We sell small transport equipment by catalogue to electronics plants. Customers want a low tape-guided vehicle that carries racks of boards between lines on dry indoor floors, with a station that charges it.

1. Carry 60 kg, with its centre of mass within 50 mm of the deck's middle. Racks are held by four M6 screws from above, 350 mm apart across and 424 mm along. Some customers will stand a tray straight on the deck.
2. Follow 30 mm magnetic tape at 0.6 m/s or more, fully laden, over 3 % ramps and gentle dips or humps of 5 mm.
3. Turn on the spot within a 900 mm circle. Loading height is 210 mm at most.
4. Two people must be able to lift the vehicle: 40 kg at most.
5. Use a 24 V battery and 200 W of drive power, as in the rest of our range. Run for 4 hours, and recharge fully within 6.
6. Slow down for obstacles. If the front touches something, it must give way until the laden vehicle has stopped. No single failed contact or broken wire may disable this or the emergency stop.
7. One person must be able to push a stopped vehicle by hand.
8. Charging needs no attendant. The station stands beside the route, runs on 230 V, and fits within 300 x 300 mm of floor and 250 mm of height when idle. Vehicles drive past it with 30 mm clear, and park within 10 mm of their mark in both directions. Exposed contacts must be dead when no vehicle is charging.
9. Battery and wheels must be changeable with the vehicle on the floor.
10. We plan 200 sets a year, at a works cost of 3,000 euros a set and no more than 10,000 euros of tooling.

We have a general metal shop with machining, sheet work, welding and painting. Regular suppliers do castings, plastic and rubber moulding, extrusions, plating, printed parts, springs and circuit boards.

# The design

**What the load, floor and aisle ask**

I allow 33 kg for the vehicle, so it weighs 93 kg laden, or 912 N. A 3 % ramp takes 27 N and rolling, at an assumed 2 %, another 18 N: 45 N in all. The 900 mm circle and the rack pattern fix the plan, and the 210 mm deck forces everything to lie flat.

| Choice | Option | Result |
|---|---|---|
| Drive | Two driven wheels 230 mm behind the middle | The front rack screws alone swing at √(442² + 175²) = 475 mm, outside the 450 mm radius |
| | Fixed wheels at mid-length, castors at the corners | A wheel over a 5 mm dip hangs in the air |
| | **Sprung wheels at mid-length, four castors** | Turns about its middle and keeps its grip |
| Body | Moulded shell | Uses tooling money and still needs a steel deck |
| | **Folded steel cover with ribs** | No tool; the cover is the deck |
| Charging | Fixed sprung contacts at the roadside | Cannot both clear the vehicle by 30 mm and touch it |
| | Contact arm in the vehicle | A deck post leaves 38 mm behind the side wall, less than the reach needed |
| | **Moving head in the station** | Nothing moves in the vehicle's side |

**Two sprung drives**

Each 135 mm wheel sits on a milled arm that pivots 144 mm behind the axle. A spring on the arm's nose, 72 mm ahead of the axle, gives 54 N. That is 54 x 216 / 144 = 81 N at the wheel, and the drive's own weight brings it to about 119 N. Rubber stops allow 7.7 mm of wheel travel each way.

The pivot is 48 mm above the floor. Braking therefore presses the wheel down: 119 / (1 - 0.6 x 48/144) = 149 N at a friction of 0.6. Driving lifts it a little. At the bottom of a 7.7 mm dip, where the static load falls to about 90 N, the pair still pulls 2 x 0.6 x 90 / 1.2 = 90 N against the 45 N needed.

Each wheel has a 100 W motor and a 30:1 wheel reducer, rated 8 N·m at the wheel, or 8 / 0.0675 = 118 N. Grip is thus the limit, not the motor. At 3,000 rpm, which takes 24 V, the speed is 0.71 m/s. Run down to 18 V, the pack would leave 0.71 x 18 / 24 = 0.53 m/s. So the controller sends the vehicle to recharge at 21 V, where 0.71 x 21 / 24 = 0.62 m/s is left before losses. The 1 N·m motor brake gives 30 N·m at the wheel and locks it.

The wheel's middle lies between the reducer's two bearings and also between the two pivot bushes, so its load does not overhang either pair. The motors lie in line across the vehicle with 30 mm between their tails.

**From the rack to the castors**

Rack screws pass through sleeves in the end ribs into four steel posts. The posts stand on folded housings, and the castors are bolted under these. The cover's thin sheet is only squeezed in that path, not bent. Over a dip the stiff frame can rest on two castors, and one may see about 45 kg. Castors for 40 kg would do only on a flat floor, so these are rated for 50.

For a loose tray, five U-shaped ribs are welded under the deck. With all 60 kg on the middle of one rib, the moment is 589 x 447 / 4 = 66 N·m. The open U would see about 280 MPa. Closed by the deck it is a box 30 x 19.5 mm and sees a nominal 85 MPa or so at the small hole in its middle, against a yield of at least 140 MPa for DC01. What the hole's notch does under repeated loads is still to be worked out.

**A front that gives 20 mm**

The bumper bar slides on two sprung pins with 20 mm of stroke. A cone on each pin trips a switch after 2 mm. The bar sits on rubber grommets, so a blow at one end skews it instead of jamming it.

From 0.15 m/s, relay and brakes take 40 ms, or 6 mm. Grip and bumper springs then give about 200 / 93 = 2.2 m/s², or 5 mm. The total is 2 + 6 + 5 = 13 mm. With both wheels in a 7.7 mm dip on a 3 % descent it is 2 + 6 + 8 = 16 mm; from 0.2 m/s it would be about 24 mm there, more than the stroke. From full speed the skid alone is about 130 mm. So a laser and four ultrasonic sensors slow the vehicle to 0.15 m/s within 1 m of anything they see.

Stop button and bumper switches each have a contact in both channels of a safety relay.

**Reaching a parked vehicle**

Idle brush tips stand 41 mm from the vehicle. The head moves 45 mm: 41 to touch and 4 to press. Its 60 mm stroke covers 10 mm of parking error either way. Lengthwise, the 14 mm brushes stay on the plain middle of 72 mm contact plates.

Each brush presses with about 12.5 N, against 100 N from a stepper and screw. A stalled head could push 120 N at a height of 104 mm, or 12 N·m, while the station's 6 kg holds about 5 N·m. It is therefore anchored to the floor.

The station's relay closes only after the brushes find a resistor in the vehicle. Diodes keep the vehicle's contacts dead from inside. The vehicle leaves only when a sensor sees the head drawn in.

**Materials and processes**

At 200 sets, laser-cut and folded sheet needs no tools. The tooling money goes mainly to the tread mould and the bumper's rubber profile.

| Pieces | Material | Process |
|---|---|---|
| Cover, deck ribs | 1.5 mm DC01 | Laser, fold, weld, powder |
| Pan, cross ribs, castor housings | 3 mm S235 | Laser, fold, weld, powder |
| Deck posts | S235 | Turn |
| Swing arms, pivot blocks, carriage, motor stand | 6061-T6 | Mill |
| Pivot shafts, guide rods | Stainless 303 | Turn; rods ground |
| Wheel hubs, treads | 6061-T6, TPU | Turn and mill; mould over |
| Bumper carrier, strip, caps | DC01, EPDM | Fold; cut profile; cut sheet |
| Bumper pins, guides | 42CrMo4, 6063-T6 | Turn, grind, nickel; saw and ream channel |
| Switch and sensor brackets, electronics plate | 2 mm 5052 | Laser, fold |
| Battery tray, strap | 1.5 mm DC01 | Laser, fold, powder |
| Station base, hood | 1.5 mm DC01 | Laser, fold, weld the hood's corners, powder |
| Station head | 2 mm 5052 | Laser, fold, powder |
| Collar | Acetal | Mill, drill |
| Brush holder, brushes | Phenolic laminate, copper | Mill; turn, nickel |

Motors, reducers, castors, battery, motor driver, safety relay, sensors and controls are bought. So is the toe jack; it and its blocks are not in the model below.

**Wires, building and opening**

Motor leads hang free between each swinging motor and a grommet in the electronics plate. The head's brush and earth wires are tied inside it and run on in loops.

The welded chassis takes the drives first, then castors, card reader, bumper, sensors, electronics plate and battery. The cover hooks under the pan's front and is held by two M5 at the rear. Its leads let it rise 180 mm before two plugs are pulled. A wheel then comes off sideways after eight screws, and the battery after four.

The castors are screwed on from below and stand 70 mm high, but the pan is only 25 mm above the floor. So a bought toe jack with a 20 mm high toe comes with each set, and two 80 mm blocks. The jack lifts one side of the empty vehicle under the end of a cross rib. With that side on the blocks, a castor comes out under its edge with about 10 mm to spare.

**Check against the brief**

- Payload: met by calculation, except for the deck ribs' fatigue, which is open. The worst castor bears about 27 kg of its 50 on a flat floor, and about 45 kg over a dip, where the stiff frame can rest on two.
- Tape: read by a bought sensor 25 mm above the floor; to be tested. Speed: met by calculation at 24 V, 0.71 m/s. Not shown at 21 V, where the vehicle goes to recharge: 0.62 m/s leaves only 3 % for voltage drop and tread wear. To be tested laden down to there; if it falls short, the reducer needs a lower ratio. Ramp and dips: met by calculation at a friction of 0.6.
- Turning circle: met, 803 mm over the bumper. Deck: met, 185 mm.
- Mass: 33 kg estimated; to be weighed.
- Supply and drive power: met, 24 V by name and 2 x 100 W.
- Running time: 4 hours at an assumed 55 W take 220 Wh, about half of the pack's 432; that it gives these before it falls to 21 V is to be tested. Charging: 20 Ah at 5 A is 4 hours plus the taper; to be tested.
- Front contact: met by calculation from 0.15 m/s at a friction of 0.6, with 13 of the 20 mm used on a level floor, and 16 with both wheels in a 7.7 mm dip on a 3 % descent. Missed for anything that touches the front only above or below the 20 mm high bar or beside its ends, and for objects too low for the sensors, or that come in too close ahead to slow for, which are met at up to full speed.
- Single faults: met for the contacts and wires of stop button and bumper. Missed for the slowing on which the bumper's stroke relies: it has only one channel, as has the laser's pause circuit. Missed for the brake release too: its one closing contact, if it sticks, can keep the brakes lifted when the bumper trips, so it needs a second in series.
- Pushing by hand: a key switch in the rear wall, 150 mm above the floor, lifts the brakes, but only while it is held; reach and effort to be tested. Missed with a flat battery, which first needs a hand charger.
- Station: met without its mains plug, 243 x 260 mm and 222 mm high; the plug has 57 mm left behind, so an angled one must be chosen. Clearance is 41 mm, or 31 mm for a vehicle 10 mm off line. Parking error: met, with 45 + 10 = 55 of the 60 mm stroke across, and 7 + 10 = 17 of 23 mm of plain contact along. Dead contacts: met by the circuit.
- Service on the floor: met for the battery. Met for the castors with the jack and blocks, which raise one side to 80 mm against their 70; reach to their screws to be tested. To fit a wheel, its arm must be levered up about 8 mm against some 120 N; to be tested.
- Static charge, which can harm the boards: not shown. Treads and castors are not specified as conductive; a path from deck to floor is to be worked out before release.
- Cost: not costed, so neither the 3,000 euros a set nor the 10,000 euros of tooling is shown; both need suppliers' prices before release. Folded sheet, one arm for both sides, bought drives and few shaped tools serve it.

**Next steps**

None of this is in the model below yet, and all of it holds up its release.

1. A safety laser scanner at the bar's height must stop the vehicle from full speed before it touches, through a two-channel safety relay of its own that resets itself 2 s after the way is clear; its field, and its room where bar and tape sensor now sit, are to be worked out, and its price may break the 3,000 euros a set.
2. The bumper must cover the whole front above and below a slit for the scanner's view, with openings only for sensors, lights and buttons, on guides that a blow at its top can't jam.
3. Motor brakes with a sprung hand release at the rear, for a flat battery; their levers, which swing with the arms, and the pull to the rear wall are to be worked out.
4. The brake release's key switch needs a second closing contact, in series with its first.

design.py (build123d, millimetres) builds the pieces and their assembly, and ends with product, the parts list, where each made piece names the folder of its shop programs. Its other words: bodies: what moves as one, the first standing still; joins: how the copies of a body hold; joints: a tree, each at 0 in the pose drawn; stops: copies that meet at the end of a range; couples: gears, screws, belts and cables; followers: pushed along until they touch; rolls: how it runs on the floor; springs: their two ends; cables: drawn only; order: each copy with the way it comes from, and how far; show: about six seconds of the product at work; along: threaded on before the wire is fixed; carries: the load of its use; yearly: how many are made in a year; spec: the ratings, loads, sizes and flows of such a product; turn: leaves its place by turning; drives: what moves each axis; tools: tool points with their payload; unit: two parts of one bought reducer or screw. Part 1 of 4:

FILE: design.py
"""Low flat-deck tape-guided vehicle with its side charger. The vehicle drives toward -y; its own left is +x."""
import math

from build123d import *


# ---- Sheet and threads; every bend has an inner radius of one thickness
SKIN = 1.5  # covers, small steel brackets
FRAME = 3  # chassis
ALU = 2  # aluminium brackets and the charger's head
SEAM = 0.2  # between two walls at a folded corner
PCB = 1.6
PITCH = {3: 0.5, 4: 0.7, 5: 0.8, 6: 1, 8: 1.25, 10: 1.5}
TAP_DRILL = {3: 2.5, 4: 3.3, 5: 4.2, 6: 5, 8: 6.8}
CLEARANCE = {3: 3.4, 4: 4.5, 5: 5.5, 6: 6.6}
CLINCH = {4: (5.4, 7.9, 2), 6: (8.7, 11, 4)}  # self-clinching nuts: hole, body, height
STANDOFF_HOLE = 4.2  # self-clinching M3 standoffs
SINK = {3: 6, 4: 8.96, 5: 11.2}  # for ISO 7046 M3, whose cone then ends within 1.5 mm sheet, and ISO 10642 M4 and M5
LEAD_IN = 0.5
SIDES = (1, -1)  # left, right

# ---- Cover
WIDTH, LENGTH = 450, 600
FLOOR_GAP, KNEE, DECK = 25, 135, 185  # heights of the lower edge, the foot of the slope and the deck
SLOPE_RUN = 40
FRONT = -LENGTH / 2
SLOPE = math.atan2(DECK - KNEE, SLOPE_RUN)
SLOPE_L = math.hypot(DECK - KNEE, SLOPE_RUN)
RACK_X, RACK_Y, RACK_HOLE = 175, 212, 7  # four M6 for a rack
SONAR_Z, SONAR_PITCH, SONAR_FACE = 120, 128, 16.5
SONAR_XS = [SONAR_PITCH * (k - 1.5) for k in range(4)]
SONAR_THREAD, SONAR_L = 14, 22  # M14 x 1
LIGHT_L, LIGHT_H = 70, 14
SLOT_W, SLOT_LOW, SLOT_TOP = 30, 50, 127
BUTTON_PITCH = 68
BUTTON_XS = {"start": -2 * BUTTON_PITCH, "stop": -BUTTON_PITCH, "selector": 0}
BUTTON_HOLE, NOTCH_W, NOTCH_R = 22.3, 3.2, 12.95  # IEC 60947-5-1 panel hole D22
SOUNDER_X, SOUNDER_UP, SOUNDER_HOLE = 184, 22, 3
REAR_Z, REAR_PITCH, SOCKET_THREAD, RADIO_THREAD = 150, 60, 12, 16  # hand charger's socket, radio and brake release in the rear wall
DECK_RIB_COUNT, DECK_RIB_W, DECK_RIB_H, SLEEVE_D = 5, 30, 18, 12  # the two end ribs lie on the posts
DECK_RIB_YS = [RACK_Y * (2 * k / (DECK_RIB_COUNT - 1) - 1) for k in range(DECK_RIB_COUNT)]
DECK_RIB_Z = DECK - SKIN - DECK_RIB_H
HOOK_X, HOOK_W, HOOK_REACH = 150, 30, 11  # two hooks catch under the pan's front
COVER_SCREW_X, COVER_SCREW_Z, RIVET_NUT_HOLE = 100, 41, 7  # two M5 hold the rear, and a key reaches these with the vehicle on the floor
COVER_BOARD, COVER_BOARD_HOLES = (204, 44), [(x, 0) for x in (-96, 0, 96)]  # it hangs under the front rib
COVER_SOCKETS = {  # middles of the keyed sockets, with y toward the front
    "start": (-92, 15), "stop": (-68, 15), "sonar 2": (-40, 15), "selector": (0, 15), "sonar 3": (40, 15), "sounder": (92, 15),
    "sonar 1": (-93, -14), "light 1": (-81, -14), "radio": (-70, -14), "release": (-56, -14), "loom": (-26, -13.5), "head": (10, -14), "light 2": (81, -14), "sonar 4": (93, -14)}
LOOM_PEGS, LOOM_PEG_PITCH, LOOM_PEG_D = (-26, -17.2), 28.7, 3  # Micro-Fit 43045-2400
LOOM_TIE_X, LOOM_TIE_LOOP = -128, 13  # the leads from the rear are tied under each rib
WINDOW_L, WINDOW_H, WINDOW_T, WINDOW_R = 94, 22, 13, 3  # light window behind the wall
LED_POCKET_L, LED_POCKET_H, LED_POCKET_DEEP, WINDOW_SCREWS, WINDOW_TAP = 72, 14, 10, 82, 8
LIGHT_BOARD = (92, 20)
PLAY = 0.2  # a side, round a boss in a laser-cut window

# ---- Charging contacts in the right side
DOCK_Y, DOCK_Z, POLE_PITCH = 207, 104, 24  # poles one above the other
CONTACT_L, CONTACT_H, CONTACT_T, CONTACT_R, CONTACT_SCREWS = 72, 16, 4, 4, 56
PAD_L, PAD_H, PAD_R = 84, 48, 5
BLOCK_L, BLOCK_H, BLOCK_T, BLOCK_SCREWS = 96, 72, 8, (70, 60)  # its screws lie above and below the brushes' tracks
REFLECTOR = (40, 20, 3)  # the charger's sensor sees it only while the brushes face the contacts
HEAD_SENSOR_AT = (22, 46)  # ahead of the contacts' middle and above it, a sensor looks at the face of the charger's head

# ---- Chassis
PAN_W, PAN_L, PAN_H = 445, 595, 30
PAN_TOP = FLOOR_GAP + FRAME
CASTOR_X, CASTOR_WELL = 153, 104
CASTOR_D, CASTOR_W, CASTOR_H, CASTOR_TRAIL, CASTOR_PLATE, CASTOR_PLATE_T, CASTOR_HOLES = 50, 20, 70, 23, 60, 2, 48
HOUSING_IN, HOUSING_OUT, HOUSING_SPAN = 33, 40, 112  # from the swivel axis inward and outward; over its legs
HOUSING_TOP = CASTOR_H + FRAME
CASTOR_YS = (227, -RACK_Y)  # the rear pair stands behind the rack holes
REAR_HOUSING_W, REAR_CASTOR_TURN = 86, 45  # the rear castors' plates are turned, so that their nuts miss the posts
TENON_X, TENON_W, TENON_DEEP = 181, 12, 2.5  # ribs and housings stand in slots of the pan while they are welded
POST_D, POST_SPIGOT, POST_SPIGOT_L, POST_THREAD = 20, 8, 2.5, 15
POST_H = DECK_RIB_Z - HOUSING_TOP
RIB_YS, RIB_H, RIB_SCREW = (-97, 115), 82, 13  # front faces; height; the plate's screws ahead of the face
RIB_CROWN, RIB_SHOULDER, RIB_LIP = 180, (112, 42), 23  # width of its flange; where it drops under the swing arm; flange's reach
RIB_WINDOW, RIB_WINDOW_PITCH = (60, 36), 84
WHEEL_WELLS, WELL_R = ((104, 90), (152, 140)), 8  # inner x and length, for the arm with its motor's flange and for the wheel
ARCH_R, ARCH_BLEND = 95, 15

# ---- Drive modules
WHEEL_D, WHEEL_W, TREAD_EDGE, TREAD_CROWN = 135, 40, 3, 0.5
AXLE_Z = WHEEL_D / 2
HUB_D, HUB_WEB, HUB_RECESS, HUB_BOLTS, HUB_BOLT_COUNT = 120, 18, 108, 92, 8
HUB_BAND, HUB_BAND_W, HUB_ROOT = 125, 20, 0.4  # a raised band keeps the tread from walking off
HUB_KEYS, HUB_KEY_D, HUB_KEY_COUNT = 133, 12, 12  # scallops in the band take the torque
RATIO = 30
DRUM_D, DRUM_FLANGE, DRUM_SEAT, DRUM_END = 80, 104, 22, 60  # reducer's output, from its mounting face
REDUCER_FLANGE, REDUCER_FLANGE_T, REDUCER_BOLTS = 88, 13, 76
MAIN_BEARING = (50, 65, 7)  # 6810-2RS
MAIN_BEARING_ZS = (16, 48)
PILOT, MOTOR_BOLTS, MOTOR_SHAFT, MOTOR_SHAFT_L = 50, 70, 14, 30  # 60 mm servo flange
MOTOR_FLANGE, MOTOR_FLANGE_T, MOTOR_D, MOTOR_L = 60, 8, 59, 62
BRAKE_D, BRAKE_L, ENCODER_D, ENCODER_L = 56, 29, 44, 14
KEY_W, KEY_L, KEY_Z = 5, 16, 20  # DIN 6885 A 5 x 5 x 16
# as the pivot is behind the wheel, braking adds a quarter.
ARM_X, ARM_T, ARM_BOSS, ARM_EYE, ARM_BLEND = 129, 17.8, 90, 32, 10
PIVOT_Y, PIVOT_Z = 144, 48
NECK_Z, NECK_H = 75, 26  # the arm reaches over the rear cross rib
PIVOT_D, PIVOT_RUN, PIVOT_SPIGOT_L, PIVOT_COLLAR, PIVOT_TAP, PIVOT_FLOAT = 16, 15.97, 17, (24, 3), 18, 0.2
PIVOT_BUSH, PIVOT_WASHER = (PIVOT_D, 18, 12, 24), (23, 8.4, 4)  # bore, seat, length, flange; DIN 6340 M8
BUSH_FLANGE_T = 1
PIVOT_BLOCK = (40, 35, 60)  # the wheel's track lies between its bushes
PIVOT_JOURNAL = PIVOT_BLOCK[2] + 2 * BUSH_FLANGE_T + PIVOT_FLOAT
PIVOT_BLOCK_X = ARM_X + ARM_T / 2 + PIVOT_COLLAR[1] + PIVOT_JOURNAL / 2
PIVOT_SCREWS, PIVOT_SCREW_DEEP = (44, 28), 15
DOWEL_D, DOWEL_L, DOWEL_PITCH, DOWEL_DEEP, DOWEL_SLIP = 4, 10, 48, 8, 4.1  # they set the wheel's toe
WHEEL_X = ARM_X + ARM_T / 2 + DRUM_SEAT + WHEEL_W / 2
ROD_D, ROD_RUN = 8, 7.95  # bright bar for posts, pins and rods, and as ground to run in a bush
RING_D, RING_BORE, RING_L = 18, 7.5, 16  # rubber stop, which grips its post
NOSE_H, NOSE_END, NOSE_HOLE, NOSE_GAP, STOP_POST_Y = 12, -86, 13, 12, -72  # the arm's nose swings between two stops, clear of their post
NOSE_Z = PAN_TOP + RING_L + NOSE_GAP
SWING = math.degrees(math.atan2(NOSE_GAP, PIVOT_Y - STOP_POST_Y + RING_D / 2))  # a dip or a hump of 8 under the drive wheel
SEAT_D, SEAT_T, SEAT_BOSS, SEAT_BOSS_H, CAP_BOSS_H = 26, 2, 20.5, 4, 8  # the spring's seat on the nose and its cap on the post; the upper stop lies inside the spring
SEAT_SPIGOT, SEAT_SPIGOT_L, NOSE_RECESS, NOSE_RECESS_DEEP = 14.9, 2.5, 15, 3
SEAT_Z = NOSE_Z + NOSE_H
STOP_POST_L, STOP_POST_TAP = NOSE_H + SEAT_T + SEAT_BOSS_H + 2 * (NOSE_GAP + RING_L), 13
ARM_SPRING = dict(wire=2, outer=25, active_coils=7, free_length=73, fitted_length=SEAT_BOSS_H + NOSE_GAP + RING_L + CAP_BOSS_H)  # 54 N

# ---- Bumper
BUMPER_L, BUMPER_H, BUMPER_Z = 430, 20, 45
BUMPER_TRAVEL, CARRIER_DEEP, BUMPER_DEEP, STRIP_R, END_CAP_T = 20, 8, 18, 5, 2
STRIP_WALL, STRIP_GROOVE = 2, (11, 4.5)
PIN_X, PIN_SLOT = 102, 10
PIN_L, PIN_CONE, PIN_TIP, ROD_TAP = 84.5, 5, 2, 10  # its cone has tripped the switch after 2 of the stroke, and forced its contacts open after 4
PIN_SPIGOT, MOUNT_HOLE, MOUNT_LIP, PIN_WASHER = 5, 7, (9.5, 1.5), (9, 3.2, 0.8)  # a grommet on each pin lets the bar skew, so that a hit at its end can't jam it; ISO 7093 M3
PIN_NOSE = SKIN + MOUNT_LIP[1]  # ahead of the carrier's back
GUIDE_Y, GUIDE_L, GUIDE_H, GUIDE_W, GUIDE_WALL, GUIDE_SCREWS = -268.5, 45, 25, 18, 4, 18
GUIDE_Z = PAN_TOP + ALU  # it stands on the switch bracket's foot
ROD_BUSH = (ROD_D, 10, 5.5, 15)  # bore, seat, length, flange
CLIP_GROOVE, CLIP_D, CLIP_T, WASHER_T = 6, 12, 0.7, 1.6  # DIN 6799 6 and ISO 7089 M8
CLIP_Y = GUIDE_Y - GUIDE_L / 2 + GUIDE_WALL + BUSH_FLANGE_T
GROOVE_AT, GROOVE_W = CLIP_Y - FRONT + BUMPER_TRAVEL, 0.8
PIN_SPRING = dict(wire=0.9, outer=12.5, active_coils=8, free_length=47, fitted_length=GUIDE_L - 2 * (GUIDE_WALL + BUSH_FLANGE_T) - CLIP_T - WASHER_T)  # 6.6 N
SWITCH_BODY, SWITCH_SHOULDER, SWITCH_HOLES, SWITCH_OUTLET = (30, 16, 44), 14, (20, 28), (6, 50)  # compact limit switch, with heights from its roller's axle
ROLLER_D, ROLLER_W, PLUNGER_D, PLUNGER_TRAVEL = 10, 4, 9, 4  # it is set 1 into its travel of 5, opens at 2 and is forced open at 3.2
SWITCH_FACE, SWITCH_BRACKET_ZS, SWITCH_ADJUST = GUIDE_L / 2 + 2 * ALU, (60, 88), 3  # behind the guide's middle; the bracket's wide part; the switch is set to its pin in slots
SWITCH_Y = GUIDE_Y + SWITCH_FACE + SWITCH_BODY[1] / 2
PIN_SLOPE = math.atan2((ROD_RUN - PIN_TIP) / 2, PIN_CONE)
SWITCH_Z = BUMPER_Z + PIN_TIP / 2 + (FRONT - BUMPER_TRAVEL + PIN_L - SWITCH_Y) * math.tan(PIN_SLOPE) + ROLLER_D / 2 / math.cos(PIN_SLOPE)  # the roller rests on the cone

# ---- Sensors, battery and electronics
TAPE_SENSOR, TAPE_SCREWS, TAPE_FREE = (182, 21.5, 40), 120, 8  # free of steel behind it
TAPE_Z = FLOOR_GAP + TAPE_SENSOR[2] / 2
LASER, LASER_Z, LASER_SCREWS = (36, 35.5, 64), 98, 32
LASER_CHIN = (10, 9)  # its lens hood reaches down in front of the tape sensor
BRACKET_Y, BRACKET_FOOT, BRACKET_FOOT_W, BRACKET_SCREWS = -260.5, 28, 90, (60, -241)  # front face
BRACKET_BAR, BRACKET_MAST, BRACKET_ADJUST = (134, 34, 66), (44, 122), 8  # width, from and to; width and top
READER, READER_Y, READER_SCREWS = (82, 82, 36.5), -169, 98
READER_WINDOW, READER_PLATE, READER_PLATE_R, READER_PLATE_SCREWS = (132, 118), (156, 124, 3), 20, (144, 70)  # its aerial looks through plastic, well clear of the steel
READER_Z = PAN_TOP + READER_PLATE[2]
SAFETY_RELAY, SAFETY_AT, SAFETY_SCREWS = (70, 22.5, 71), (165, -128), 82
WINDOW_GAP = 2  # round what looks through the pan
BATTERY, BATTERY_Y = (175, 120, 75), 207  # 6S8P
TRAY_H, STRAP_W, STRAP_FOOT, STRAP_SCREWS = 16, 40, 21, (22, 146)
FOAM_T, FOAM_FITTED, FOAM_L = 5, 3.5, 100
BATTERY_Z = PAN_TOP + SKIN
BATTERY_PLUG = (62, -35)
PLATE_W, PLATE_FRONT, PLATE_REAR, PLATE_LIP, PLATE_SCREW_X = 228, -178, 124, 14, 83
PLATE_Z = PAN_TOP + RIB_H
PLATE_TOP = PLATE_Z + ALU
GROMMET_XS, GROMMET_Y, GROMMET_HOLE, GROMMET_BORE, GROMMET_LIP = (62, 0, -62), -65, 30, 24, (37, 2.2)  # the motors' plugs pass through
DRIVER, DRIVER_Y, DRIVER_SCREWS, DRIVER_LEDGE = (218, 116, 40), 12, (204, 80), (20, 18)
POWER_Y, FUSE_X, CONTACTOR_X, POWER_SCREWS, FOOT_T = 89, 38, -38, 60, 3
FUSE_H, CONTACTOR_H = 20, 30
CONTROLLER, CONTROLLER_Y, CONTROLLER_STANDOFF = (150, 90), -127, 10
CONTROLLER_HOLES = [(x, y) for x in (-70, 0, 70) for y in (-40, 40)]
CONTROLLER_SOCKETS = {  # middles of the keyed sockets
    "reader": (15, -39), "laser": (36, -39), "tape": (57, -39), "loom": (0, -29), "bumper 1": (66, -28), "bumper 2": (-66, -28), "safety": (68, 2),
    "contacts": (-68, -4), "battery": (-68, 24), "brake 2": (-56, 38), "contactor": (-30, 39), "driver": (16, 39), "brake 1": (56, 38)}

# ---- Charger; its origin is on the floor under the middle of its front, x toward the vehicle
CHARGER_X, CASE_DEEP, CASE_L, CASE_H = -336, 170, 260, 220
HOOD_LOW, HOOD_SCREW_IN = 1, 8
HOOD_PLAY, HOOD_COATS = 0.5, 0.2  # a side over the base, and for two coats of powder where the hood lies on the top flange
FLOAT_NUT_HOLE, FLOAT_NUT = 7.4, (7.6, 9.1, 3.3)  # floating M3 clinch nuts follow the countersunk screws by 0.4 each way: knurl, body, height
HOOD_TOP_YS, HOOD_SIDE_ZS, HOOD_FOOT_XS, HOOD_FOOT_Z = (-95, 0, 95), (55, 165), (-39, -131), 21
SOLE, SOLE_T, SOLE_R = (156, 244), 6, 8
ANCHORS = [(x, y) for x in (-22, -148) for y in (-111, 111)]  # for the site's M6 floor anchors, which take the brushes' thrust
BASE_TOP = SOLE_T + SKIN
BASE_LIP, BASE_SIDE_H = 16, 23
ROCKER_AT, ROCKER_RIM, ROCKER_CUT = (-39, 84), (38, 22, 1.5), (34, 18)
INLET_AT, INLET_CUT = (98, 50), (27.5, 32)  # IEC 60320 C14
VENT, VENT_PITCH, VENT_COUNT, VENT_Y, VENT_ZS = (40, 4), 10, 16, -30, (50, 170)
COLLAR_W, COLLAR_H, COLLAR_T, COLLAR_R = 132, 126, 15, 8
HEAD_W, HEAD_H, HEAD_PROUD = 116, 114, 40
HEAD_DEEP, HEAD_TRAVEL, HEAD_PLAY, COLLAR_BORE_R = 100, 60, (1.5, 2), 4.5  # the rods alone guide the head, and the collar stands clear of it
COLLAR_BORE = (HEAD_W + 2 * HEAD_PLAY[0], HEAD_H + 2 * HEAD_PLAY[1])
COLLAR_SCREWS, COLLAR_TAP = (125.6, 80), 8
CARRIAGE_T, CARRIAGE_H, CARRIAGE_SCREWS, CARRIAGE_TAP, ROD_PITCH = 25, 35, 20, 8, 76
CARRIAGE_X = HEAD_PROUD - HEAD_DEEP  # its rear face
STAND_T, STAND_W, STAND_HEAD_H, STAND_FOOT, STAND_SCREWS, STAND_TAP, STAND_R = 12, 104, 56, 60, 40, 13, 8
STAND_X = CARRIAGE_X - BUSH_FLANGE_T - RING_L  # its front face
ROD_SEAT = 8
ROD_L = ROD_SEAT + RING_L + 2 * BUSH_FLANGE_T + CARRIAGE_T + HEAD_TRAVEL
STEPPER_S, STEPPER_L, STEPPER_HOLES, STEPPER_PILOT, LEAD, LEAD_SCREW_L = 42.3, 34, 31, 22, 2, 100  # NEMA 17, Tr8 x 2
NUT_BARREL, NUT_BORE, NUT_FLANGE, NUT_FLANGE_T, NUT_HOLES = 10.2, 10.4, 22, 3.5, 16
HOME_AT, HOME_HOLE, STEPPER_BORE = (30, -15), 8.2, 22.2  # proximity switch, from the screw's axis
DOCK_SENSOR_DROP, DOCK_SENSOR_THREAD, DOCK_SENSOR_L, DOCK_SENSOR_PROUD = 40, 12, 40, 6
HOLDER, HOLDER_NOSE, HOLDER_R, HOLDER_SCREWS, HOLDER_TAP = (46, 54, 20), (22, 46, 15), 5, (35, 32), 8
BRUSH_D, BRUSH_HEAD_L, BRUSH_STEM, BRUSH_PROUD, BRUSH_TRAVEL, BRUSH_EDGE = 14, 31, 7.8, 30, 6, 1
BRUSH_L = BRUSH_PROUD + ALU + HOLDER[2]
BRUSH_SPRING = dict(wire=0.9, outer=11, active_coils=4, free_length=20, fitted_length=15)  # 12.5 N on the contact
BRUSH_PRESS = 4  # the head goes on so far once the board senses the vehicle's contacts
DOCK_STROKE = -WIDTH / 2 - CHARGER_X - HEAD_PROUD - BRUSH_PROUD + BRUSH_PRESS  # 15 is left for a vehicle that stops wide
BRUSH_BORES = (14.5, 11.5, 8)  # for head, spring and stem
WALL_X, WALL_YS, WALL_TOP, WALL_FOOT, WALL_SCREWS = -130, (-122, 62), 140, 24, [(-115, -100), (-115, 44)]  # supply bracket
SUPPLY, SUPPLY_AT, SUPPLY_HOLES = (159, 97, 30), (-20, 85), (117, 77)
CHARGER_BOARD, CHARGER_BOARD_AT, CHARGER_BOARD_HOLES, CHARGER_STANDOFF = (66, 100), (-88, 86), (56, 90), 10
CHARGER_SOCKETS = {"brushes": (-6, 42), "dock": (-22, -26), "home": (26, -20), "stepper": (26, 18), "supply": (8, -41)}
BASE_EARTHS = {(-95, 98): 270, (-78, 98): 0, (-112, 98): 120}  # a stud for each earth wire, and the way that the wire leaves: in the floor
HOOD_EARTHS, HEAD_EARTH_AT, HEAD_EARTH_TIE = {(105, 115): 0, (105, 135): 180}, (40, -48), -88  # in the hood's back, and in the head's underside

# ---- Bought parts
CAP_HEADS = {3: (5.5, 3, 2.5), 5: (8.5, 5, 4), 6: (10, 6, 5)}  # ISO 4762: head, height, key
BUTTON_HEADS = {3: (5.7, 1.65, 2), 4: (7.6, 2.2, 2.5), 5: (9.5, 2.75, 3), 6: (10.5, 3.3, 4), 8: (14, 4.4, 5)}  # ISO 7380
CROSS_HEAD, CROSS_L = (5.5, 1.65), 8  # ISO 7046 M3 x 8: head, height
CROSS_PROUD = CROSS_HEAD[1] - (SINK[3] - 3) / 2
RIVET_NUT_BODY, RIVET_NUT_HEAD, RIVET_NUT_L, RIVET_NUT_THREAD, RIVET_NUT_NECK = 6.9, (10, 1), 12, 5.5, 5.6  # M5; its head fills the gap between pan and cover
SLIP = 0.05  # off a pilot, or on a bush's bore
CASTOR_RACE, CASTOR_RACE_H, CASTOR_HUB, CASTOR_AXLE = 40, 8, 25, 6
ROTOR_D, ROTOR_ZS, PILOT_L, SUN_D, SUN_ZS, DRUM_CAP, SEAL_D = 30, (-52, -12), 3, 24, (-7, 56.5), 3, 54
MOTOR_OUTLETS = {"motor": (40, -48, 14), "brake": (34, -74, 8), "encoder": (30, -98, 9)}  # from the axis, from the flange, diameter
CONTROL_D, CONTROL_NECK, CONTROL_STEM, CONTROL_DEEP, CONTROL_BLOCK, CONTROL_WIRE = 22, 13, 18, 45, (38, 10), 37
START_D, START_RISE, START_COLLAR, START_TRAVEL = 28, 12, (26, 3), 4
STOP_D, STOP_RISE, STOP_COLLAR, STOP_TRAVEL, STOP_FLAT = 36, 20, (29, 5), 5, 19
SELECTOR_RISE, SELECTOR_COLLAR, SELECTOR_FACE, SELECTOR_GRIP = 14, (29, 5), 23, 7
KEYWAY, RELEASE_TURN = (2, 8), 90  # the brake release's lock
SOUNDER = (22, 10)
SOCKET_L, SOCKET_TAGS, SOCKET_TAG_PITCH = 14, 4.5, 4
RADIO, RADIO_STUD = (46, 16), 16
TERMINAL_T, TERMINAL_REACH, TERMINAL_SLEEVE, LARGE_WASHER = 0.8, 18.3, 4.9, (12, 4.3, 1)  # M4 ring terminal; ISO 7093 M4
SPRING_WASHER = (7.6, 4.1, 0.9)  # DIN 127 B M4, pressed flat
READER_OUTLET_Z, TAPE_OUTLET_X, LASER_OUTLET = 21, 75, (-275, 90)
PLUG_H, POLE_GAP = 10, 8  # on the battery
DRIVER_CASE_L, DRIVER_PLUG_L, DRIVER_PLUG_Z = 190, 14, 24
DRIVER_FRONT = {"motor": (65.5, 20), "encoder": (4.5, 8)}  # from the middle and width, one each side
DRIVER_TOP = {"bus": (32, -1), "plus": (-80, 1), "minus": (80, 1), "logic": (30, 1)}  # x, and front or rear ledge
POWER_POLES, FUSE_PITCH = 26, 10  # from feed to outlet on the fuse holder and the contactor; between the two fuses
STEPPER_SOCKET, NUT_L, NUT_BACK = -28.6, 15, 5
HOME_THREAD, HOME_L, HOME_GAP = 8, 40, 1  # it sees aluminium at 1.6
TIE_BASE, TIE_BAND, TIE_LOOP, TIE_AT = (19, 19, 2), (2.5, 1), 6.6, -88  # the last two in the head's roof
ROCKER_DEEP, ROCKER_TABS, ROCKER_SWING, TAB_L = 18, (20, 10), 12, 8
INLET_DEEP, INLET_PINS = 24, {"live": (-7, 3), "neutral": (7, 3), "earth": (0, 7)}
SUPPLY_POLES = {"output": -30, "earth": -5, "neutral": 10, "live": 25}

UP = (Align.CENTER, Align.CENTER, Align.MIN)
DOWN = (Align.CENTER, Align.CENTER, Align.MAX)
X, Y, Z = Vector(1, 0, 0), Vector(0, 1, 0), Vector(0, 0, 1)


def at(origin, z=Z, x=None):
    """A place with its own z, and its own x if that matters."""
    return Plane(origin, x_dir=x, z_dir=z).location


def grid(a, b):
    """Four points a by b apart."""
    return [(i * a / 2, j * b / 2) for i in SIDES for j in SIDES]


def circle_of(d, count, start=0):
    return [(d / 2 * math.cos(a), d / 2 * math.sin(a)) for a in (math.radians(start + 360 * k / count) for k in range(count))]


def folded(corners, t):
    """The section of a folded sheet: one face runs through the corners, and the metal lies on its right."""
    line = [Vector(p) for p in corners]
    ways = [(b - a).normalized() for a, b in zip(line, line[1:])]
    sides = [(a.cross(Z), b.cross(Z)) for a, b in zip(ways[:1] + ways, ways + ways[-1:])]
    back = [p + (a + b) * (t / (1 + a.dot(b))) for p, (a, b) in zip(line, sides)]
    with BuildSketch() as section:
        Polygon(*back, *line[::-1], align=None)
        for p, q, a, b in zip(line[1:], back[1:], ways, ways[1:]):
            outer, inner = (p, q) if a.cross(b).Z < 0 else (q, p)
            fillet(section.vertices().sort_by_distance(inner)[0], t)
            fillet(section.vertices().sort_by_distance(outer)[0], 2 * t)
    return section.sketch


def channel(width, height, t):
    """The section of a U that stands on its back; a negative height hangs its legs down."""
    corners = [(width / 2, height), (width / 2, 0), (-width / 2, 0), (-width / 2, height)]
    return folded(corners if height > 0 else corners[::-1], t)


def half_section(points):
    """Radius and height of a round piece, to be revolved about z."""
    with BuildSketch(Plane.XZ) as section:
        Polygon(*points, align=None)
    return section.sketch


def tapped(d, depth):
    """A blind metric thread, drilled three pitches deeper."""
    Hole(d / 2, depth)
    Hole(TAP_DRILL[d] / 2, depth + 3 * PITCH[d])


def sunk(d, depth):
    CounterSinkHole(CLEARANCE[d] / 2, SINK[d] / 2, depth, 90)


def eased(d):
    """The lead-in at the mouth of a seat."""
    Cone(d / 2, d / 2 + LEAD_IN, LEAD_IN, align=DOWN, mode=Mode.SUBTRACT)


# ---- Faces that pieces are set on; z points out of the product
FRONT_FACE = Plane((0, FRONT, 0), X, -Y)
SLOPE_FACE = Plane((0, FRONT, KNEE), X, (0, -math.sin(SLOPE), math.cos(SLOPE)))
CONTACT_FACE = Plane((-WIDTH / 2, DOCK_Y, DOCK_Z), -Y, -X)
SOCKET_FACE, RADIO_FACE, RELEASE_FACE = (Plane((k * REAR_PITCH, -FRONT, REAR_Z), X, Y) for k in (1, 0, -1))
COVER_SCREWS = [at((s * COVER_SCREW_X, -FRONT, COVER_SCREW_Z), Y) for s in SIDES]
CASTORS = [(s * CASTOR_X, y) for y in CASTOR_YS for s in SIDES]  # the two at the rear, then the two at the front
TENONS = [(s * TENON_X, y) for s in SIDES for y in (*[y + FRAME / 2 for y in RIB_YS], *[y + k * (HOUSING_SPAN - FRAME) / 2 for y in CASTOR_YS for k in SIDES])]
BLOCK_BOLTS = [(s * PIVOT_BLOCK_X + x, PIVOT_Y + y) for s in SIDES for x, y in grid(*PIVOT_SCREWS)]
DOWELS = [(s * PIVOT_BLOCK_X + k * DOWEL_PITCH / 2, PIVOT_Y) for s in SIDES for k in SIDES]
STOP_POSTS = [(s * ARM_X, STOP_POST_Y) for s in SIDES]
READER_BOLTS = [(s * READER_SCREWS / 2, 0) for s in SIDES]
PAN_THREADS = {
    "guides": [(s * PIN_X, GUIDE_Y + k * GUIDE_SCREWS / 2) for s in SIDES for k in SIDES],
    "bracket": [(s * BRACKET_SCREWS[0] / 2, BRACKET_SCREWS[1]) for s in SIDES],
    "reader": [(x, READER_Y + y) for x, y in grid(*READER_PLATE_SCREWS)],
    "safety": [(SAFETY_AT[0] + s * SAFETY_SCREWS / 2, SAFETY_AT[1]) for s in SIDES],
    "strap": [(x, BATTERY_Y + y) for x, y in grid(*STRAP_SCREWS)]}
PLATE_SCREWS = [(s * PLATE_SCREW_X, y - RIB_SCREW) for s in SIDES for y in RIB_YS]
PLATE_NUTS = [*[(x, DRIVER_Y + y) for x, y in grid(*DRIVER_SCREWS)], *[(x + s * POWER_SCREWS / 2, POWER_Y) for x in (FUSE_X, CONTACTOR_X) for s in SIDES]]
HOOD_SCREWS = [  # place on the hood's outside, and the way that the head faces
    *[(Vector(-HOOD_SCREW_IN, y, CASE_H), Z) for y in HOOD_TOP_YS],
    *[(Vector(-HOOD_SCREW_IN, s * CASE_L / 2, z), Y * s) for s in SIDES for z in HOOD_SIDE_ZS],
    *[(Vector(x, s * CASE_L / 2, HOOD_FOOT_Z), Y * s) for s in SIDES for x in HOOD_FOOT_XS]]
HOOD_NUTS = [(p - way * (SKIN + (HOOD_COATS if way == Z else HOOD_PLAY)), way) for p, way in HOOD_SCREWS]  # on the outside of the base's flanges
HEAD_SCREWS = [
    *[(Vector(x, y, 0), Z) for x, y in grid(*HOLDER_SCREWS)],
    *[(Vector(x, y, CARRIAGE_T / 2 - HEAD_DEEP), X * math.copysign(1, x)) for x, y in grid(HEAD_W, CARRIAGE_SCREWS)]]


# ================================================================ Cover
def make_cover():
    # One blank, folded into a box. Its corners are TIG welded and ground flush, and are drawn as the open seams before welding
    bend = 2 * SKIN
    crest = FRONT + SLOPE_RUN
    setback = bend * math.tan(SLOPE / 2)
    face = [(FRONT, FLOOR_GAP), (FRONT, KNEE), (crest, DECK), (-FRONT, DECK), (-FRONT, FLOOR_GAP)]
    inset = SKIN + SEAM
    under = DECK - bend - 1  # the side's corner relief
    with BuildPart() as cover:
        extrude(Plane.YZ.offset(-WIDTH / 2) * folded([*face[:2], (crest - setback * math.cos(SLOPE), DECK - setback * math.sin(SLOPE))], SKIN), WIDTH, X)
        extrude(Plane.YZ.offset(bend - WIDTH / 2) * folded(face, SKIN), WIDTH - 2 * bend, X)
        extrude(Plane.YZ.offset(-WIDTH / 2) * folded([(-FRONT, DECK - bend), face[-1]], SKIN), WIDTH, X)
        extrude(Plane((0, -FRONT - bend, DECK), X, -Y) * channel(WIDTH, FLOOR_GAP - DECK, SKIN), -FRONT - bend - crest - setback)
        with BuildSketch(Plane.YZ.offset(WIDTH / 2 - SKIN), Plane.YZ.offset(-WIDTH / 2)):  # the sides run on under the slope
            Polygon((FRONT + inset, FLOOR_GAP), (-FRONT - inset, FLOOR_GAP), (-FRONT - inset, DECK - bend), (crest + setback, DECK - bend), (crest + setback, under),
                    (crest + inset / math.sin(SLOPE) - (DECK - under) / math.tan(SLOPE), under), (FRONT + inset, KNEE - inset * math.tan(math.pi / 4 - SLOPE / 2)), align=None)
        extrude(amount=SKIN)
        hook = folded([(FRONT + HOOK_REACH, FLOOR_GAP - bend), (FRONT, FLOOR_GAP - bend), (FRONT, FLOOR_GAP + bend)], SKIN)
        for s in SIDES:
            extrude(Plane.YZ.offset(s * HOOK_X) * hook, HOOK_W / 2, both=True)
        with BuildSketch(FRONT_FACE):
            with Locations(*[(x, SONAR_Z) for x in SONAR_XS]):
                Circle(SONAR_THREAD / 2 + 0.15)
            with Locations(*[(s * SONAR_PITCH, SONAR_Z) for s in SIDES]):
                SlotOverall(LIGHT_L, LIGHT_H)
            for x, wide, round_z, square_z in [(0, SLOT_W, SLOT_LOW + SLOT_W / 2, SLOT_TOP), *[(s * PIN_X, PIN_SLOT, BUMPER_Z, FLOOR_GAP) for s in SIDES]]:
                with Locations((x, round_z)):
                    Circle(wide / 2)
                with Locations((x, (round_z + square_z) / 2)):
                    Rectangle(wide, abs(square_z - round_z))
        extrude(amount=-SKIN, mode=Mode.SUBTRACT)
        with BuildSketch(SLOPE_FACE):
            with Locations(*[(x, SLOPE_L / 2) for x in BUTTON_XS.values()]):
                Circle(BUTTON_HOLE / 2)
                Rectangle(NOTCH_R, NOTCH_W, align=(Align.MIN, Align.CENTER))
            with Locations((SOUNDER_X, SOUNDER_UP)):
                Circle(SOUNDER_HOLE / 2)
        extrude(amount=-SKIN, mode=Mode.SUBTRACT)
        with Locations(*[(x, y, DECK) for x, y in grid(2 * RACK_X, 2 * RACK_Y)]):
            Hole(RACK_HOLE / 2, bend)
        with BuildSketch(CONTACT_FACE):
            RectangleRounded(PAD_L + 2 * PLAY, PAD_H + 2 * PLAY, PAD_R + PLAY)
            with Locations(HEAD_SENSOR_AT):
                Circle(DOCK_SENSOR_THREAD / 2 + 0.15)
        extrude(amount=-SKIN, mode=Mode.SUBTRACT)
        with Locations(CONTACT_FACE), GridLocations(*BLOCK_SCREWS, 2, 2):
            Hole(CLEARANCE[3] / 2, bend)
        with BuildSketch(SOCKET_FACE):
            Circle(SOCKET_THREAD / 2 + 0.15)
        with BuildSketch(RADIO_FACE):
            Circle(RADIO_THREAD / 2 + 0.15)
        with BuildSketch(RELEASE_FACE):
            Circle(BUTTON_HOLE / 2)
            Rectangle(NOTCH_R, NOTCH_W, align=(Align.MIN, Align.CENTER))
        extrude(amount=-SKIN, mode=Mode.SUBTRACT)
        with Locations(*COVER_SCREWS):  # wide for their M5, to take up the weldments' scatter
            Hole(CLEARANCE[6] / 2, bend)
    return cover.part


def make_deck_rib():
    """Its legs are welded to the deck, which closes it to a box, and its ends to the side walls; pins through the rack holes place it."""
    with BuildPart() as rib:
        extrude(Plane.YZ * channel(DECK_RIB_W, DECK_RIB_H, SKIN), WIDTH / 2 - SKIN - SEAM, both=True)
        chamfer(rib.edges().filter_by(Axis.Y).group_by(Axis.Z)[-1], SKIN)
        with GridLocations(2 * RACK_X, 0, 2, 1):
            Hole(RACK_HOLE / 2)
        with Locations(*COVER_BOARD_HOLES):
            Hole(STANDOFF_HOLE / 2)
    return rib.part


def make_rack_sleeve():
    """It stands in a rib, so that a rack's screw can't crush it."""
    return make_tube(SLEEVE_D, RACK_HOLE, DECK_RIB_H - SKIN)


def make_light_window():
    with BuildPart() as window:
        with BuildSketch():
            RectangleRounded(WINDOW_L, WINDOW_H, WINDOW_R)
        extrude(amount=-WINDOW_T)
        with BuildSketch():
            SlotOverall(LIGHT_L - 2 * PLAY, LIGHT_H - 2 * PLAY)
        extrude(amount=SKIN)
        with BuildSketch(Plane.XY.offset(-WINDOW_T)):  # room for the LEDs
            SlotOverall(LED_POCKET_L, LED_POCKET_H)
        extrude(amount=LED_POCKET_DEEP, mode=Mode.SUBTRACT)
        with Locations(*[at((s * WINDOW_SCREWS / 2, 0, -WINDOW_T), -Z) for s in SIDES]):
            tapped(3, WINDOW_TAP)
    return window.part


def make_board(size, holes):
    with BuildPart() as board:
        with BuildSketch():
            Rectangle(*size)
            with Locations(*holes):
                Circle(1.6, mode=Mode.SUBTRACT)
        extrude(amount=PCB)
    return board.part


def make_light_board():
    return make_board(LIGHT_BOARD, [(s * WINDOW_SCREWS / 2, 0) for s in SIDES])


def make_cover_board():
    with BuildPart() as board:
        add(make_board(COVER_BOARD, COVER_BOARD_HOLES))
        with Locations(LOOM_PEGS), GridLocations(LOOM_PEG_PITCH, 0, 2, 1):
            Hole(LOOM_PEG_D / 2)
    return board.part


def make_contact_block():
    with BuildPart() as block:
        with BuildSketch(Plane.XY.offset(-SKIN)):
            RectangleRounded(BLOCK_L, BLOCK_H, PAD_R)
        extrude(amount=-BLOCK_T)
        with BuildSketch():
            RectangleRounded(PAD_L, PAD_H, PAD_R)
        extrude(amount=-SKIN)
        with BuildSketch(), GridLocations(0, POLE_PITCH, 1, 2):
            RectangleRounded(CONTACT_L + 2 * PLAY, CONTACT_H + 2 * PLAY, CONTACT_R + PLAY)
        extrude(amount=-CONTACT_T, mode=Mode.SUBTRACT)
        with GridLocations(CONTACT_SCREWS, POLE_PITCH, 2, 2):
            Hole(CLEARANCE[4] / 2)
        with GridLocations(*BLOCK_SCREWS, 2, 2):  # M3
            Hole(3 / 2)
    return block.part


def make_contact_plate():
    with BuildPart() as plate:
        with BuildSketch():
            RectangleRounded(CONTACT_L, CONTACT_H, CONTACT_R)
        extrude(amount=-CONTACT_T)
        with GridLocations(CONTACT_SCREWS, 0, 2, 1):
            sunk(4, 2 * CONTACT_T)
    return plate.part


# ================================================================ Chassis
def make_chassis_pan():
    bend, axle, opening = 2 * FRAME, AXLE_Z - FLOOR_GAP, WHEEL_WELLS[1][1]
    walls = Plane.YZ.offset(PAN_W / 2 - FRAME), Plane.YZ.offset(-PAN_W / 2)
    with BuildPart() as pan:
        extrude(Plane.XZ * channel(PAN_W, PAN_H, FRAME), PAN_L / 2 - bend, both=True)
        extrude(Plane.YZ * channel(PAN_L, PAN_H, FRAME), PAN_W / 2 - bend, both=True)
        with BuildSketch(*walls) as arch:  # each side wall arches over its wheel, which pulls straight out once the cover is off
            with Locations((0, axle)):
                Circle(ARCH_R)
            with Locations((0, bend)):
                Rectangle(PAN_L, ARCH_R, align=(Align.CENTER, Align.MAX), mode=Mode.SUBTRACT)
                Rectangle(PAN_L - 2 * bend, PAN_H - bend, align=(Align.CENTER, Align.MIN))
            fillet(arch.vertices().filter_by_position(Axis.X, -ARCH_R, ARCH_R).filter_by_position(Axis.Y, PAN_H - 1, PAN_H + 1), ARCH_BLEND)
        extrude(amount=FRAME)
        with BuildSketch(*walls), Locations((0, axle)):
            Circle(opening / 2)
        extrude(amount=FRAME, mode=Mode.SUBTRACT)
        with BuildSketch():
            for inner, long in WHEEL_WELLS:
                with GridLocations(inner + WIDTH, 0, 2, 1):
                    RectangleRounded(WIDTH - inner, long, WELL_R)
        extrude(amount=axle, mode=Mode.SUBTRACT)
        with BuildSketch():
            with Locations(*CASTORS):
                Circle(CASTOR_WELL / 2)
            with Locations((0, BRACKET_Y + TAPE_FREE)):
                RectangleRounded(TAPE_SENSOR[0] + 2 * WINDOW_GAP, TAPE_FREE + TAPE_SENSOR[1] + WINDOW_GAP, WINDOW_GAP, align=(Align.CENTER, Align.MAX))
            with Locations((0, READER_Y)):
                RectangleRounded(*READER_WINDOW, READER_PLATE_R)
            with Locations(*TENONS):
                Rectangle(TENON_W + 2 * PLAY, FRAME + 2 * PLAY)
            with Locations(*BLOCK_BOLTS):
                Circle(CLEARANCE[6] / 2)
            with Locations(*DOWELS):
                Circle(DOWEL_SLIP / 2)
            with Locations(*STOP_POSTS):
                Circle(CLEARANCE[5] / 2)
            with Locations(*sum(PAN_THREADS.values(), [])):  # M4
                Circle(4 / 2)
        extrude(amount=FRAME, mode=Mode.SUBTRACT)
        with Locations(*[at((s * PIN_X, -PAN_L / 2, BUMPER_Z - FLOOR_GAP), -Y) for s in SIDES]):
            Hole(PIN_SLOT / 2, bend)
        with Locations(*[at((s * COVER_SCREW_X, PAN_L / 2, COVER_SCREW_Z - FLOOR_GAP), Y) for s in SIDES]):
            Hole(RIVET_NUT_HOLE / 2, bend)
    return pan.part


REAR_POST_AT, POST_AT = ((RACK_X - CASTOR_X, math.copysign(RACK_Y, y) - y) for y in CASTOR_YS)  # from the left castors' swivel axes


def trestle(inner, outer, posts, turn):
    """A U over a castor's well, with tenons on its legs and holes for the post and the castor's nuts; its roof's underside lies on z = 0."""
    extrude(Plane((inner, 0, FRAME), Y, X) * channel(HOUSING_SPAN, PAN_TOP - HOUSING_TOP, FRAME), outer - inner)
    with Locations(*[(TENON_X - CASTOR_X, s * (HOUSING_SPAN - FRAME) / 2, PAN_TOP - CASTOR_H) for s in SIDES]):
        Box(TENON_W, FRAME, TENON_DEEP, align=DOWN)
    with Locations(*posts):
        Hole(POST_SPIGOT / 2 + PLAY)
    with Locations(Rot(0, 0, turn)), GridLocations(CASTOR_HOLES, CASTOR_HOLES, 2, 2):
        Hole(CLINCH[6][0] / 2)


def make_castor_housing():
    with BuildPart() as housing:
        trestle(-HOUSING_IN, HOUSING_OUT, [POST_AT], 0)
    return housing.part


def make_rear_housing():
    """It has a hole for the left post and one for the right, so that it serves both sides."""
    with BuildPart() as housing:
        trestle(-REAR_HOUSING_W / 2, REAR_HOUSING_W / 2, [(REAR_POST_AT[0], s * REAR_POST_AT[1]) for s in SIDES], REAR_CASTOR_TURN)
    return housing.part


def make_deck_post():
    r, spigot = POST_D / 2, POST_SPIGOT / 2
    with BuildPart() as post:
        revolve(half_section([(0, -POST_SPIGOT_L), (spigot - LEAD_IN, -POST_SPIGOT_L), (spigot, LEAD_IN - POST_SPIGOT_L), (spigot, 0), (r, 0), (r, POST_H - LEAD_IN), (r - LEAD_IN, POST_H), (0, POST_H)]), Axis.Z)
        with Locations((0, 0, POST_H)):
            tapped(6, POST_THREAD)
    return post.part


def make_cross_rib():
    """It is welded to the pan's floor and to both its walls."""
    bend, end = 2 * FRAME, PAN_W / 2 - FRAME - SEAM
    with BuildPart() as rib:
        extrude(Plane.YZ * folded([(-FRAME, 0), (-FRAME, RIB_H), (RIB_LIP - FRAME, RIB_H)], FRAME), RIB_CROWN / 2, both=True)
        with BuildSketch(Plane.XZ):
            half = [(end - FRAME, 0), (end, FRAME), (end, PAN_H - FRAME), RIB_SHOULDER, (RIB_CROWN / 2, RIB_H - 2 * bend)]
            Polygon(*half, *[(-x, z) for x, z in half[::-1]], align=None)
            with GridLocations(2 * TENON_X, 0, 2, 1):
                Rectangle(TENON_W, TENON_DEEP, align=(Align.CENTER, Align.MAX))
        extrude(amount=FRAME)
        with BuildSketch(Plane.XZ):
            with Locations((0, RIB_H / 2 - bend)), GridLocations(RIB_WINDOW_PITCH, 0, 2, 1):
                SlotOverall(*RIB_WINDOW)
        extrude(amount=FRAME, mode=Mode.SUBTRACT)
        with Locations(*[(s * PLATE_SCREW_X, RIB_SCREW, RIB_H) for s in SIDES]):  # M4
            Hole(4 / 2, bend)
    return rib.part


# ================================================================ Drive module
ARM_PIVOT = (PIVOT_Y, PIVOT_Z - AXLE_Z)
NOSE_MOUTH = Vector(STOP_POST_Y, NOSE_Z - AXLE_Z, 0)


def make_swing_arm():
    """The axle is at the origin, x runs to the rear, y up and z across; the same arm serves both sides."""
    boss, eye = ARM_BOSS / 2, ARM_EYE / 2
    throat, heel, belly, neck = PIVOT_Y - eye, PIVOT_Y + eye, ARM_PIVOT[1] - eye, NECK_Z - AXLE_Z
    with BuildPart() as arm:
        with BuildSketch() as outline:
            Polygon((0, neck), (throat, neck), (throat, belly), (heel, belly), (heel, neck + NECK_H), (0, neck + NECK_H), align=None)
            with Locations((0, NOSE_MOUTH.Y)):
                Rectangle(-NOSE_END, NOSE_H, align=(Align.MAX, Align.MIN))
            Circle(boss)
            fillet(outline.vertices().filter_by(lambda v: abs(Vector(v).length - boss) < 0.01 and abs(v.Y) > 0.01 or v.X > ARM_BOSS), ARM_BLEND)
        extrude(amount=ARM_T / 2, both=True)
        for centre, d in (((0, 0), PILOT), (ARM_PIVOT, PIVOT_D)):  # H7
            with Locations(centre):
                Hole(d / 2)
            with Locations(*[at((*centre, s * ARM_T / 2), Z * s) for s in SIDES]):
                eased(d)
        with PolarLocations(MOTOR_BOLTS / 2, 4, 45):  # M5
            Hole(5 / 2)
        with PolarLocations(REDUCER_BOLTS / 2, 4):
            Hole(CLEARANCE[5] / 2)
        with Locations(at(NOSE_MOUTH + Y * NOSE_H, Y)):
            CounterBoreHole(NOSE_HOLE / 2, NOSE_RECESS / 2, NOSE_RECESS_DEEP, 2 * NOSE_H)
            with Locations((0, 0, -NOSE_RECESS_DEEP)):  # the drill's point
                Cone(0, NOSE_RECESS / 2, 0.3 * NOSE_RECESS, align=DOWN, mode=Mode.SUBTRACT)
    return arm.part


PIVOT_END = PIVOT_COLLAR[1] + PIVOT_JOURNAL

def make_pivot_shaft():
    """Its spigot is drawn into the arm up to the collar, whose face lies on z = 0."""
    r, collar, wide = PIVOT_RUN / 2, PIVOT_COLLAR[0] / 2, PIVOT_COLLAR[1]
    with BuildPart() as shaft:
        revolve(half_section([(0, -PIVOT_SPIGOT_L), (r - LEAD_IN, -PIVOT_SPIGOT_L), (r, LEAD_IN - PIVOT_SPIGOT_L), (r, 0), (collar, 0), (collar, wide), (r, wide),
                              (r, PIVOT_END - LEAD_IN), (r - LEAD_IN, PIVOT_END), (0, PIVOT_END)]), Axis.Z)
        with Locations(at((0, 0, -PIVOT_SPIGOT_L), -Z), (0, 0, PIVOT_END)):
            tapped(8, PIVOT_TAP)
    return shaft.part


BLOCK_SOLE = PAN_TOP - PIVOT_Z
BLOCK_TAPS = [Vector(x, BLOCK_SOLE, z) for z, x in grid(*PIVOT_SCREWS)]
BLOCK_DOWELS = [Vector(0, BLOCK_SOLE, s * DOWEL_PITCH / 2) for s in SIDES]


def make_pivot_block():
    """The pivot's axis is z, and y is up."""
    with BuildPart() as block:
        with Locations((0, BLOCK_SOLE)):
            Box(*PIVOT_BLOCK, align=(Align.CENTER, Align.MIN, Align.CENTER))
        Hole(PIVOT_BUSH[1] / 2)  # H7
        with Locations(*[at((0, 0, s * PIVOT_BLOCK[2] / 2), Z * s) for s in SIDES]):
            eased(PIVOT_BUSH[1])
        with Locations(*[at(p, -Y) for p in BLOCK_TAPS]):
            tapped(6, PIVOT_SCREW_DEEP)
        with Locations(*[at(p, -Y) for p in BLOCK_DOWELS]):  # H7
            Hole(DOWEL_D / 2, DOWEL_DEEP)
    return block.part


HUB_BAND_ZS = [(WHEEL_W - s * HUB_BAND_W) / 2 for s in SIDES]


def make_wheel_hub():
    bore, rim, band, recess = DRUM_D / 2, HUB_D / 2, HUB_BAND / 2, HUB_RECESS / 2
    low, top = HUB_BAND_ZS
    with BuildPart() as hub:
        revolve(half_section([(bore + LEAD_IN, 0), (rim, 0), (rim, low), (band, low), (band, top), (rim, top), (rim, WHEEL_W),
                              (recess + LEAD_IN, WHEEL_W), (recess, WHEEL_W - LEAD_IN), (recess, HUB_WEB), (bore, HUB_WEB), (bore, LEAD_IN)]), Axis.Z)
        fillet(hub.edges().filter_by(GeomType.CIRCLE).filter_by(lambda e: abs(e.radius - rim) < 0.01).filter_by_position(Axis.Z, low - 1, top + 1), HUB_ROOT)
        with PolarLocations(HUB_KEYS / 2, HUB_KEY_COUNT, 180 / HUB_KEY_COUNT):
            Hole(HUB_KEY_D / 2)
        with PolarLocations(HUB_BOLTS / 2, HUB_BOLT_COUNT):
            Hole(CLEARANCE[5] / 2)
    return hub.part


def make_wheel_tread():
    shoulder, hub = WHEEL_D / 2 - TREAD_CROWN, make_wheel_hub()
    with BuildPart() as tread:
        with BuildSketch(Plane.XZ) as section:
            with BuildLine():
                Polyline((shoulder, WHEEL_W), (HUB_D / 2, WHEEL_W), (HUB_D / 2, 0), (shoulder, 0))
                ThreePointArc((shoulder, 0), (WHEEL_D / 2, WHEEL_W / 2), (shoulder, WHEEL_W))
            make_face()
            fillet(section.vertices().group_by(Axis.X)[-1], TREAD_EDGE)
        revolve(axis=Axis.Z)
        add(hub, mode=Mode.SUBTRACT)
    return tread.part


def make_stop_post():
    with BuildPart() as post:
        Cylinder(ROD_D / 2, STOP_POST_L, align=UP)
        with Locations(at((0, 0, 0), -Z), (0, 0, STOP_POST_L)):
            tapped(5, STOP_POST_TAP)
    return post.part


def make_tube(outer, bore, length):
    with BuildPart() as tube:
        Cylinder(outer / 2, length, align=UP)
        Hole(bore / 2)
    return tube.part


def make_stop_ring():
    return make_tube(RING_D, RING_BORE, RING_L)


def make_spring_seat():
    """Its flange lies on z = 0, and its spigot in the nose's recess."""
    bore, spigot, flange, boss, top = NOSE_HOLE / 2, SEAT_SPIGOT / 2, SEAT_D / 2, SEAT_BOSS / 2, SEAT_T + SEAT_BOSS_H
    with BuildPart() as seat:
        revolve(half_section([(bore, -SEAT_SPIGOT_L), (spigot - LEAD_IN, -SEAT_SPIGOT_L), (spigot, LEAD_IN - SEAT_SPIGOT_L), (spigot, 0), (flange, 0), (flange, SEAT_T),
                              (boss, SEAT_T), (boss, top - LEAD_IN), (boss - LEAD_IN, top), (bore, top)]), Axis.Z)
    return seat.part


def make_spring_cap():
    """Its boss stands on the stop post, at z = 0."""
    bore, flange, boss, top = CLEARANCE[5] / 2, SEAT_D / 2, SEAT_BOSS / 2, CAP_BOSS_H + SEAT_T
    with BuildPart() as cap:
        revolve(half_section([(bore, 0), (boss - LEAD_IN, 0), (boss, LEAD_IN), (boss, CAP_BOSS_H), (flange, CAP_BOSS_H), (flange, top), (bore, top)]), Axis.Z)
    return cap.part


def make_arm_spring():
    return make_tube(ARM_SPRING["outer"], ARM_SPRING["outer"] - 2 * ARM_SPRING["wire"], ARM_SPRING["fitted_length"])


# ================================================================ Bumper
def make_bumper_carrier():
    """Its back lies on z = 0, and z points forward."""
    with BuildPart() as carrier:
        extrude(Plane.YZ * channel(BUMPER_H, CARRIER_DEEP, SKIN), BUMPER_L / 2, both=True)
        with GridLocations(2 * PIN_X, 0, 2, 1):
            Hole(MOUNT_HOLE / 2)
    return carrier.part


def strip_section():
    """A hollow D, with a groove in its back for the screw heads."""
    wide, deep = BUMPER_H - 2 * SKIN, BUMPER_DEEP - SKIN
    with BuildSketch() as section:
        Rectangle(wide, deep, align=(Align.CENTER, Align.MIN))
        fillet(section.vertices().group_by(Axis.Y)[-1], STRIP_R)
        fillet(section.vertices().group_by(Axis.Y)[0], SKIN)
        Rectangle(*STRIP_GROOVE, align=(Align.CENTER, Align.MIN), mode=Mode.SUBTRACT)
        with Locations((0, (STRIP_GROOVE[1] + deep) / 2)):
            RectangleRounded(wide - 2 * STRIP_WALL, deep - STRIP_GROOVE[1] - 2 * STRIP_WALL, STRIP_R - STRIP_WALL, mode=Mode.SUBTRACT)
    return section.sketch


def make_bumper_strip():
    with BuildPart() as strip:
        extrude(Plane.YZ * strip_section(), BUMPER_L / 2, both=True)
    return strip.part


def make_bumper_cap():
    """A soft end for the strip, which gives with it; y points forward from the carrier's back."""
    with BuildPart() as cap:
        with BuildSketch() as outline:
            Rectangle(BUMPER_H, BUMPER_DEEP, align=(Align.CENTER, Align.MIN))
            fillet(outline.vertices().group_by(Axis.Y)[-1], STRIP_R + SKIN)
            fillet(outline.vertices().group_by(Axis.Y)[0], 2 * SKIN)
        extrude(amount=END_CAP_T)
    return cap.part


def make_bumper_pin():
    r, groove, spigot = ROD_RUN / 2, CLIP_GROOVE / 2, PIN_SPIGOT / 2
    with BuildPart() as pin:
        revolve(half_section([(0, -PIN_NOSE), (spigot, -PIN_NOSE), (spigot, MOUNT_LIP[1]), (r, MOUNT_LIP[1]), (r, GROOVE_AT), (groove, GROOVE_AT), (groove, GROOVE_AT + GROOVE_W),
                              (r, GROOVE_AT + GROOVE_W), (r, PIN_L - PIN_CONE), (PIN_TIP / 2, PIN_L), (0, PIN_L)]), Axis.Z)
        with Locations(at((0, 0, -PIN_NOSE), -Z)):
            tapped(3, ROD_TAP)
    return pin.part


def make_pin_guide():
    with BuildPart() as guide:
        with BuildSketch(Plane.YZ):
            Rectangle(GUIDE_L, GUIDE_H, align=(Align.CENTER, Align.MIN))
            with Locations((0, GUIDE_WALL)):
                Rectangle(GUIDE_L - 2 * GUIDE_WALL, GUIDE_H, align=(Align.CENTER, Align.MIN), mode=Mode.SUBTRACT)
        extrude(amount=GUIDE_W / 2, both=True)
        with Locations(at((0, 0, BUMPER_Z - GUIDE_Z), Y)):  # H7, in line
            Hole(ROD_BUSH[1] / 2)
        with GridLocations(0, GUIDE_SCREWS, 1, 2):
            Hole(CLEARANCE[4] / 2)
    return guide.part


def make_switch_bracket():
    """Its origin is under the middle of the pin guide, whose screws hold it."""
    low, top = (z - PAN_TOP for z in SWITCH_BRACKET_ZS)
    face = Plane.XZ.offset(-SWITCH_FACE)
    with BuildPart() as bracket:
        extrude(Plane.YZ * folded([(SWITCH_FACE, top), (SWITCH_FACE, 0), (-GUIDE_L / 2, 0)], ALU), GUIDE_W / 2, both=True)
        with BuildSketch(face), Locations((0, (low + top) / 2)):
            RectangleRounded(SWITCH_BODY[0], top - low, ALU)
        extrude(amount=ALU)
        with BuildSketch(face):
            with Locations((0, BUMPER_Z - PAN_TOP)):
                Circle(PIN_SLOT / 2)
            with Locations((0, SWITCH_Z + SWITCH_HOLES[1] - PAN_TOP)), GridLocations(SWITCH_HOLES[0], 0, 2, 1):
                SlotCenterToCenter(SWITCH_ADJUST, CLEARANCE[4], rotation=90)
        extrude(amount=ALU, mode=Mode.SUBTRACT)
        with GridLocations(0, GUIDE_SCREWS, 1, 2):
            Hole(CLEARANCE[4] / 2)
    return bracket.part


def make_pin_spring():
    return make_tube(PIN_SPRING["outer"], PIN_SPRING["outer"] - 2 * PIN_SPRING["wire"], PIN_SPRING["fitted_length"])
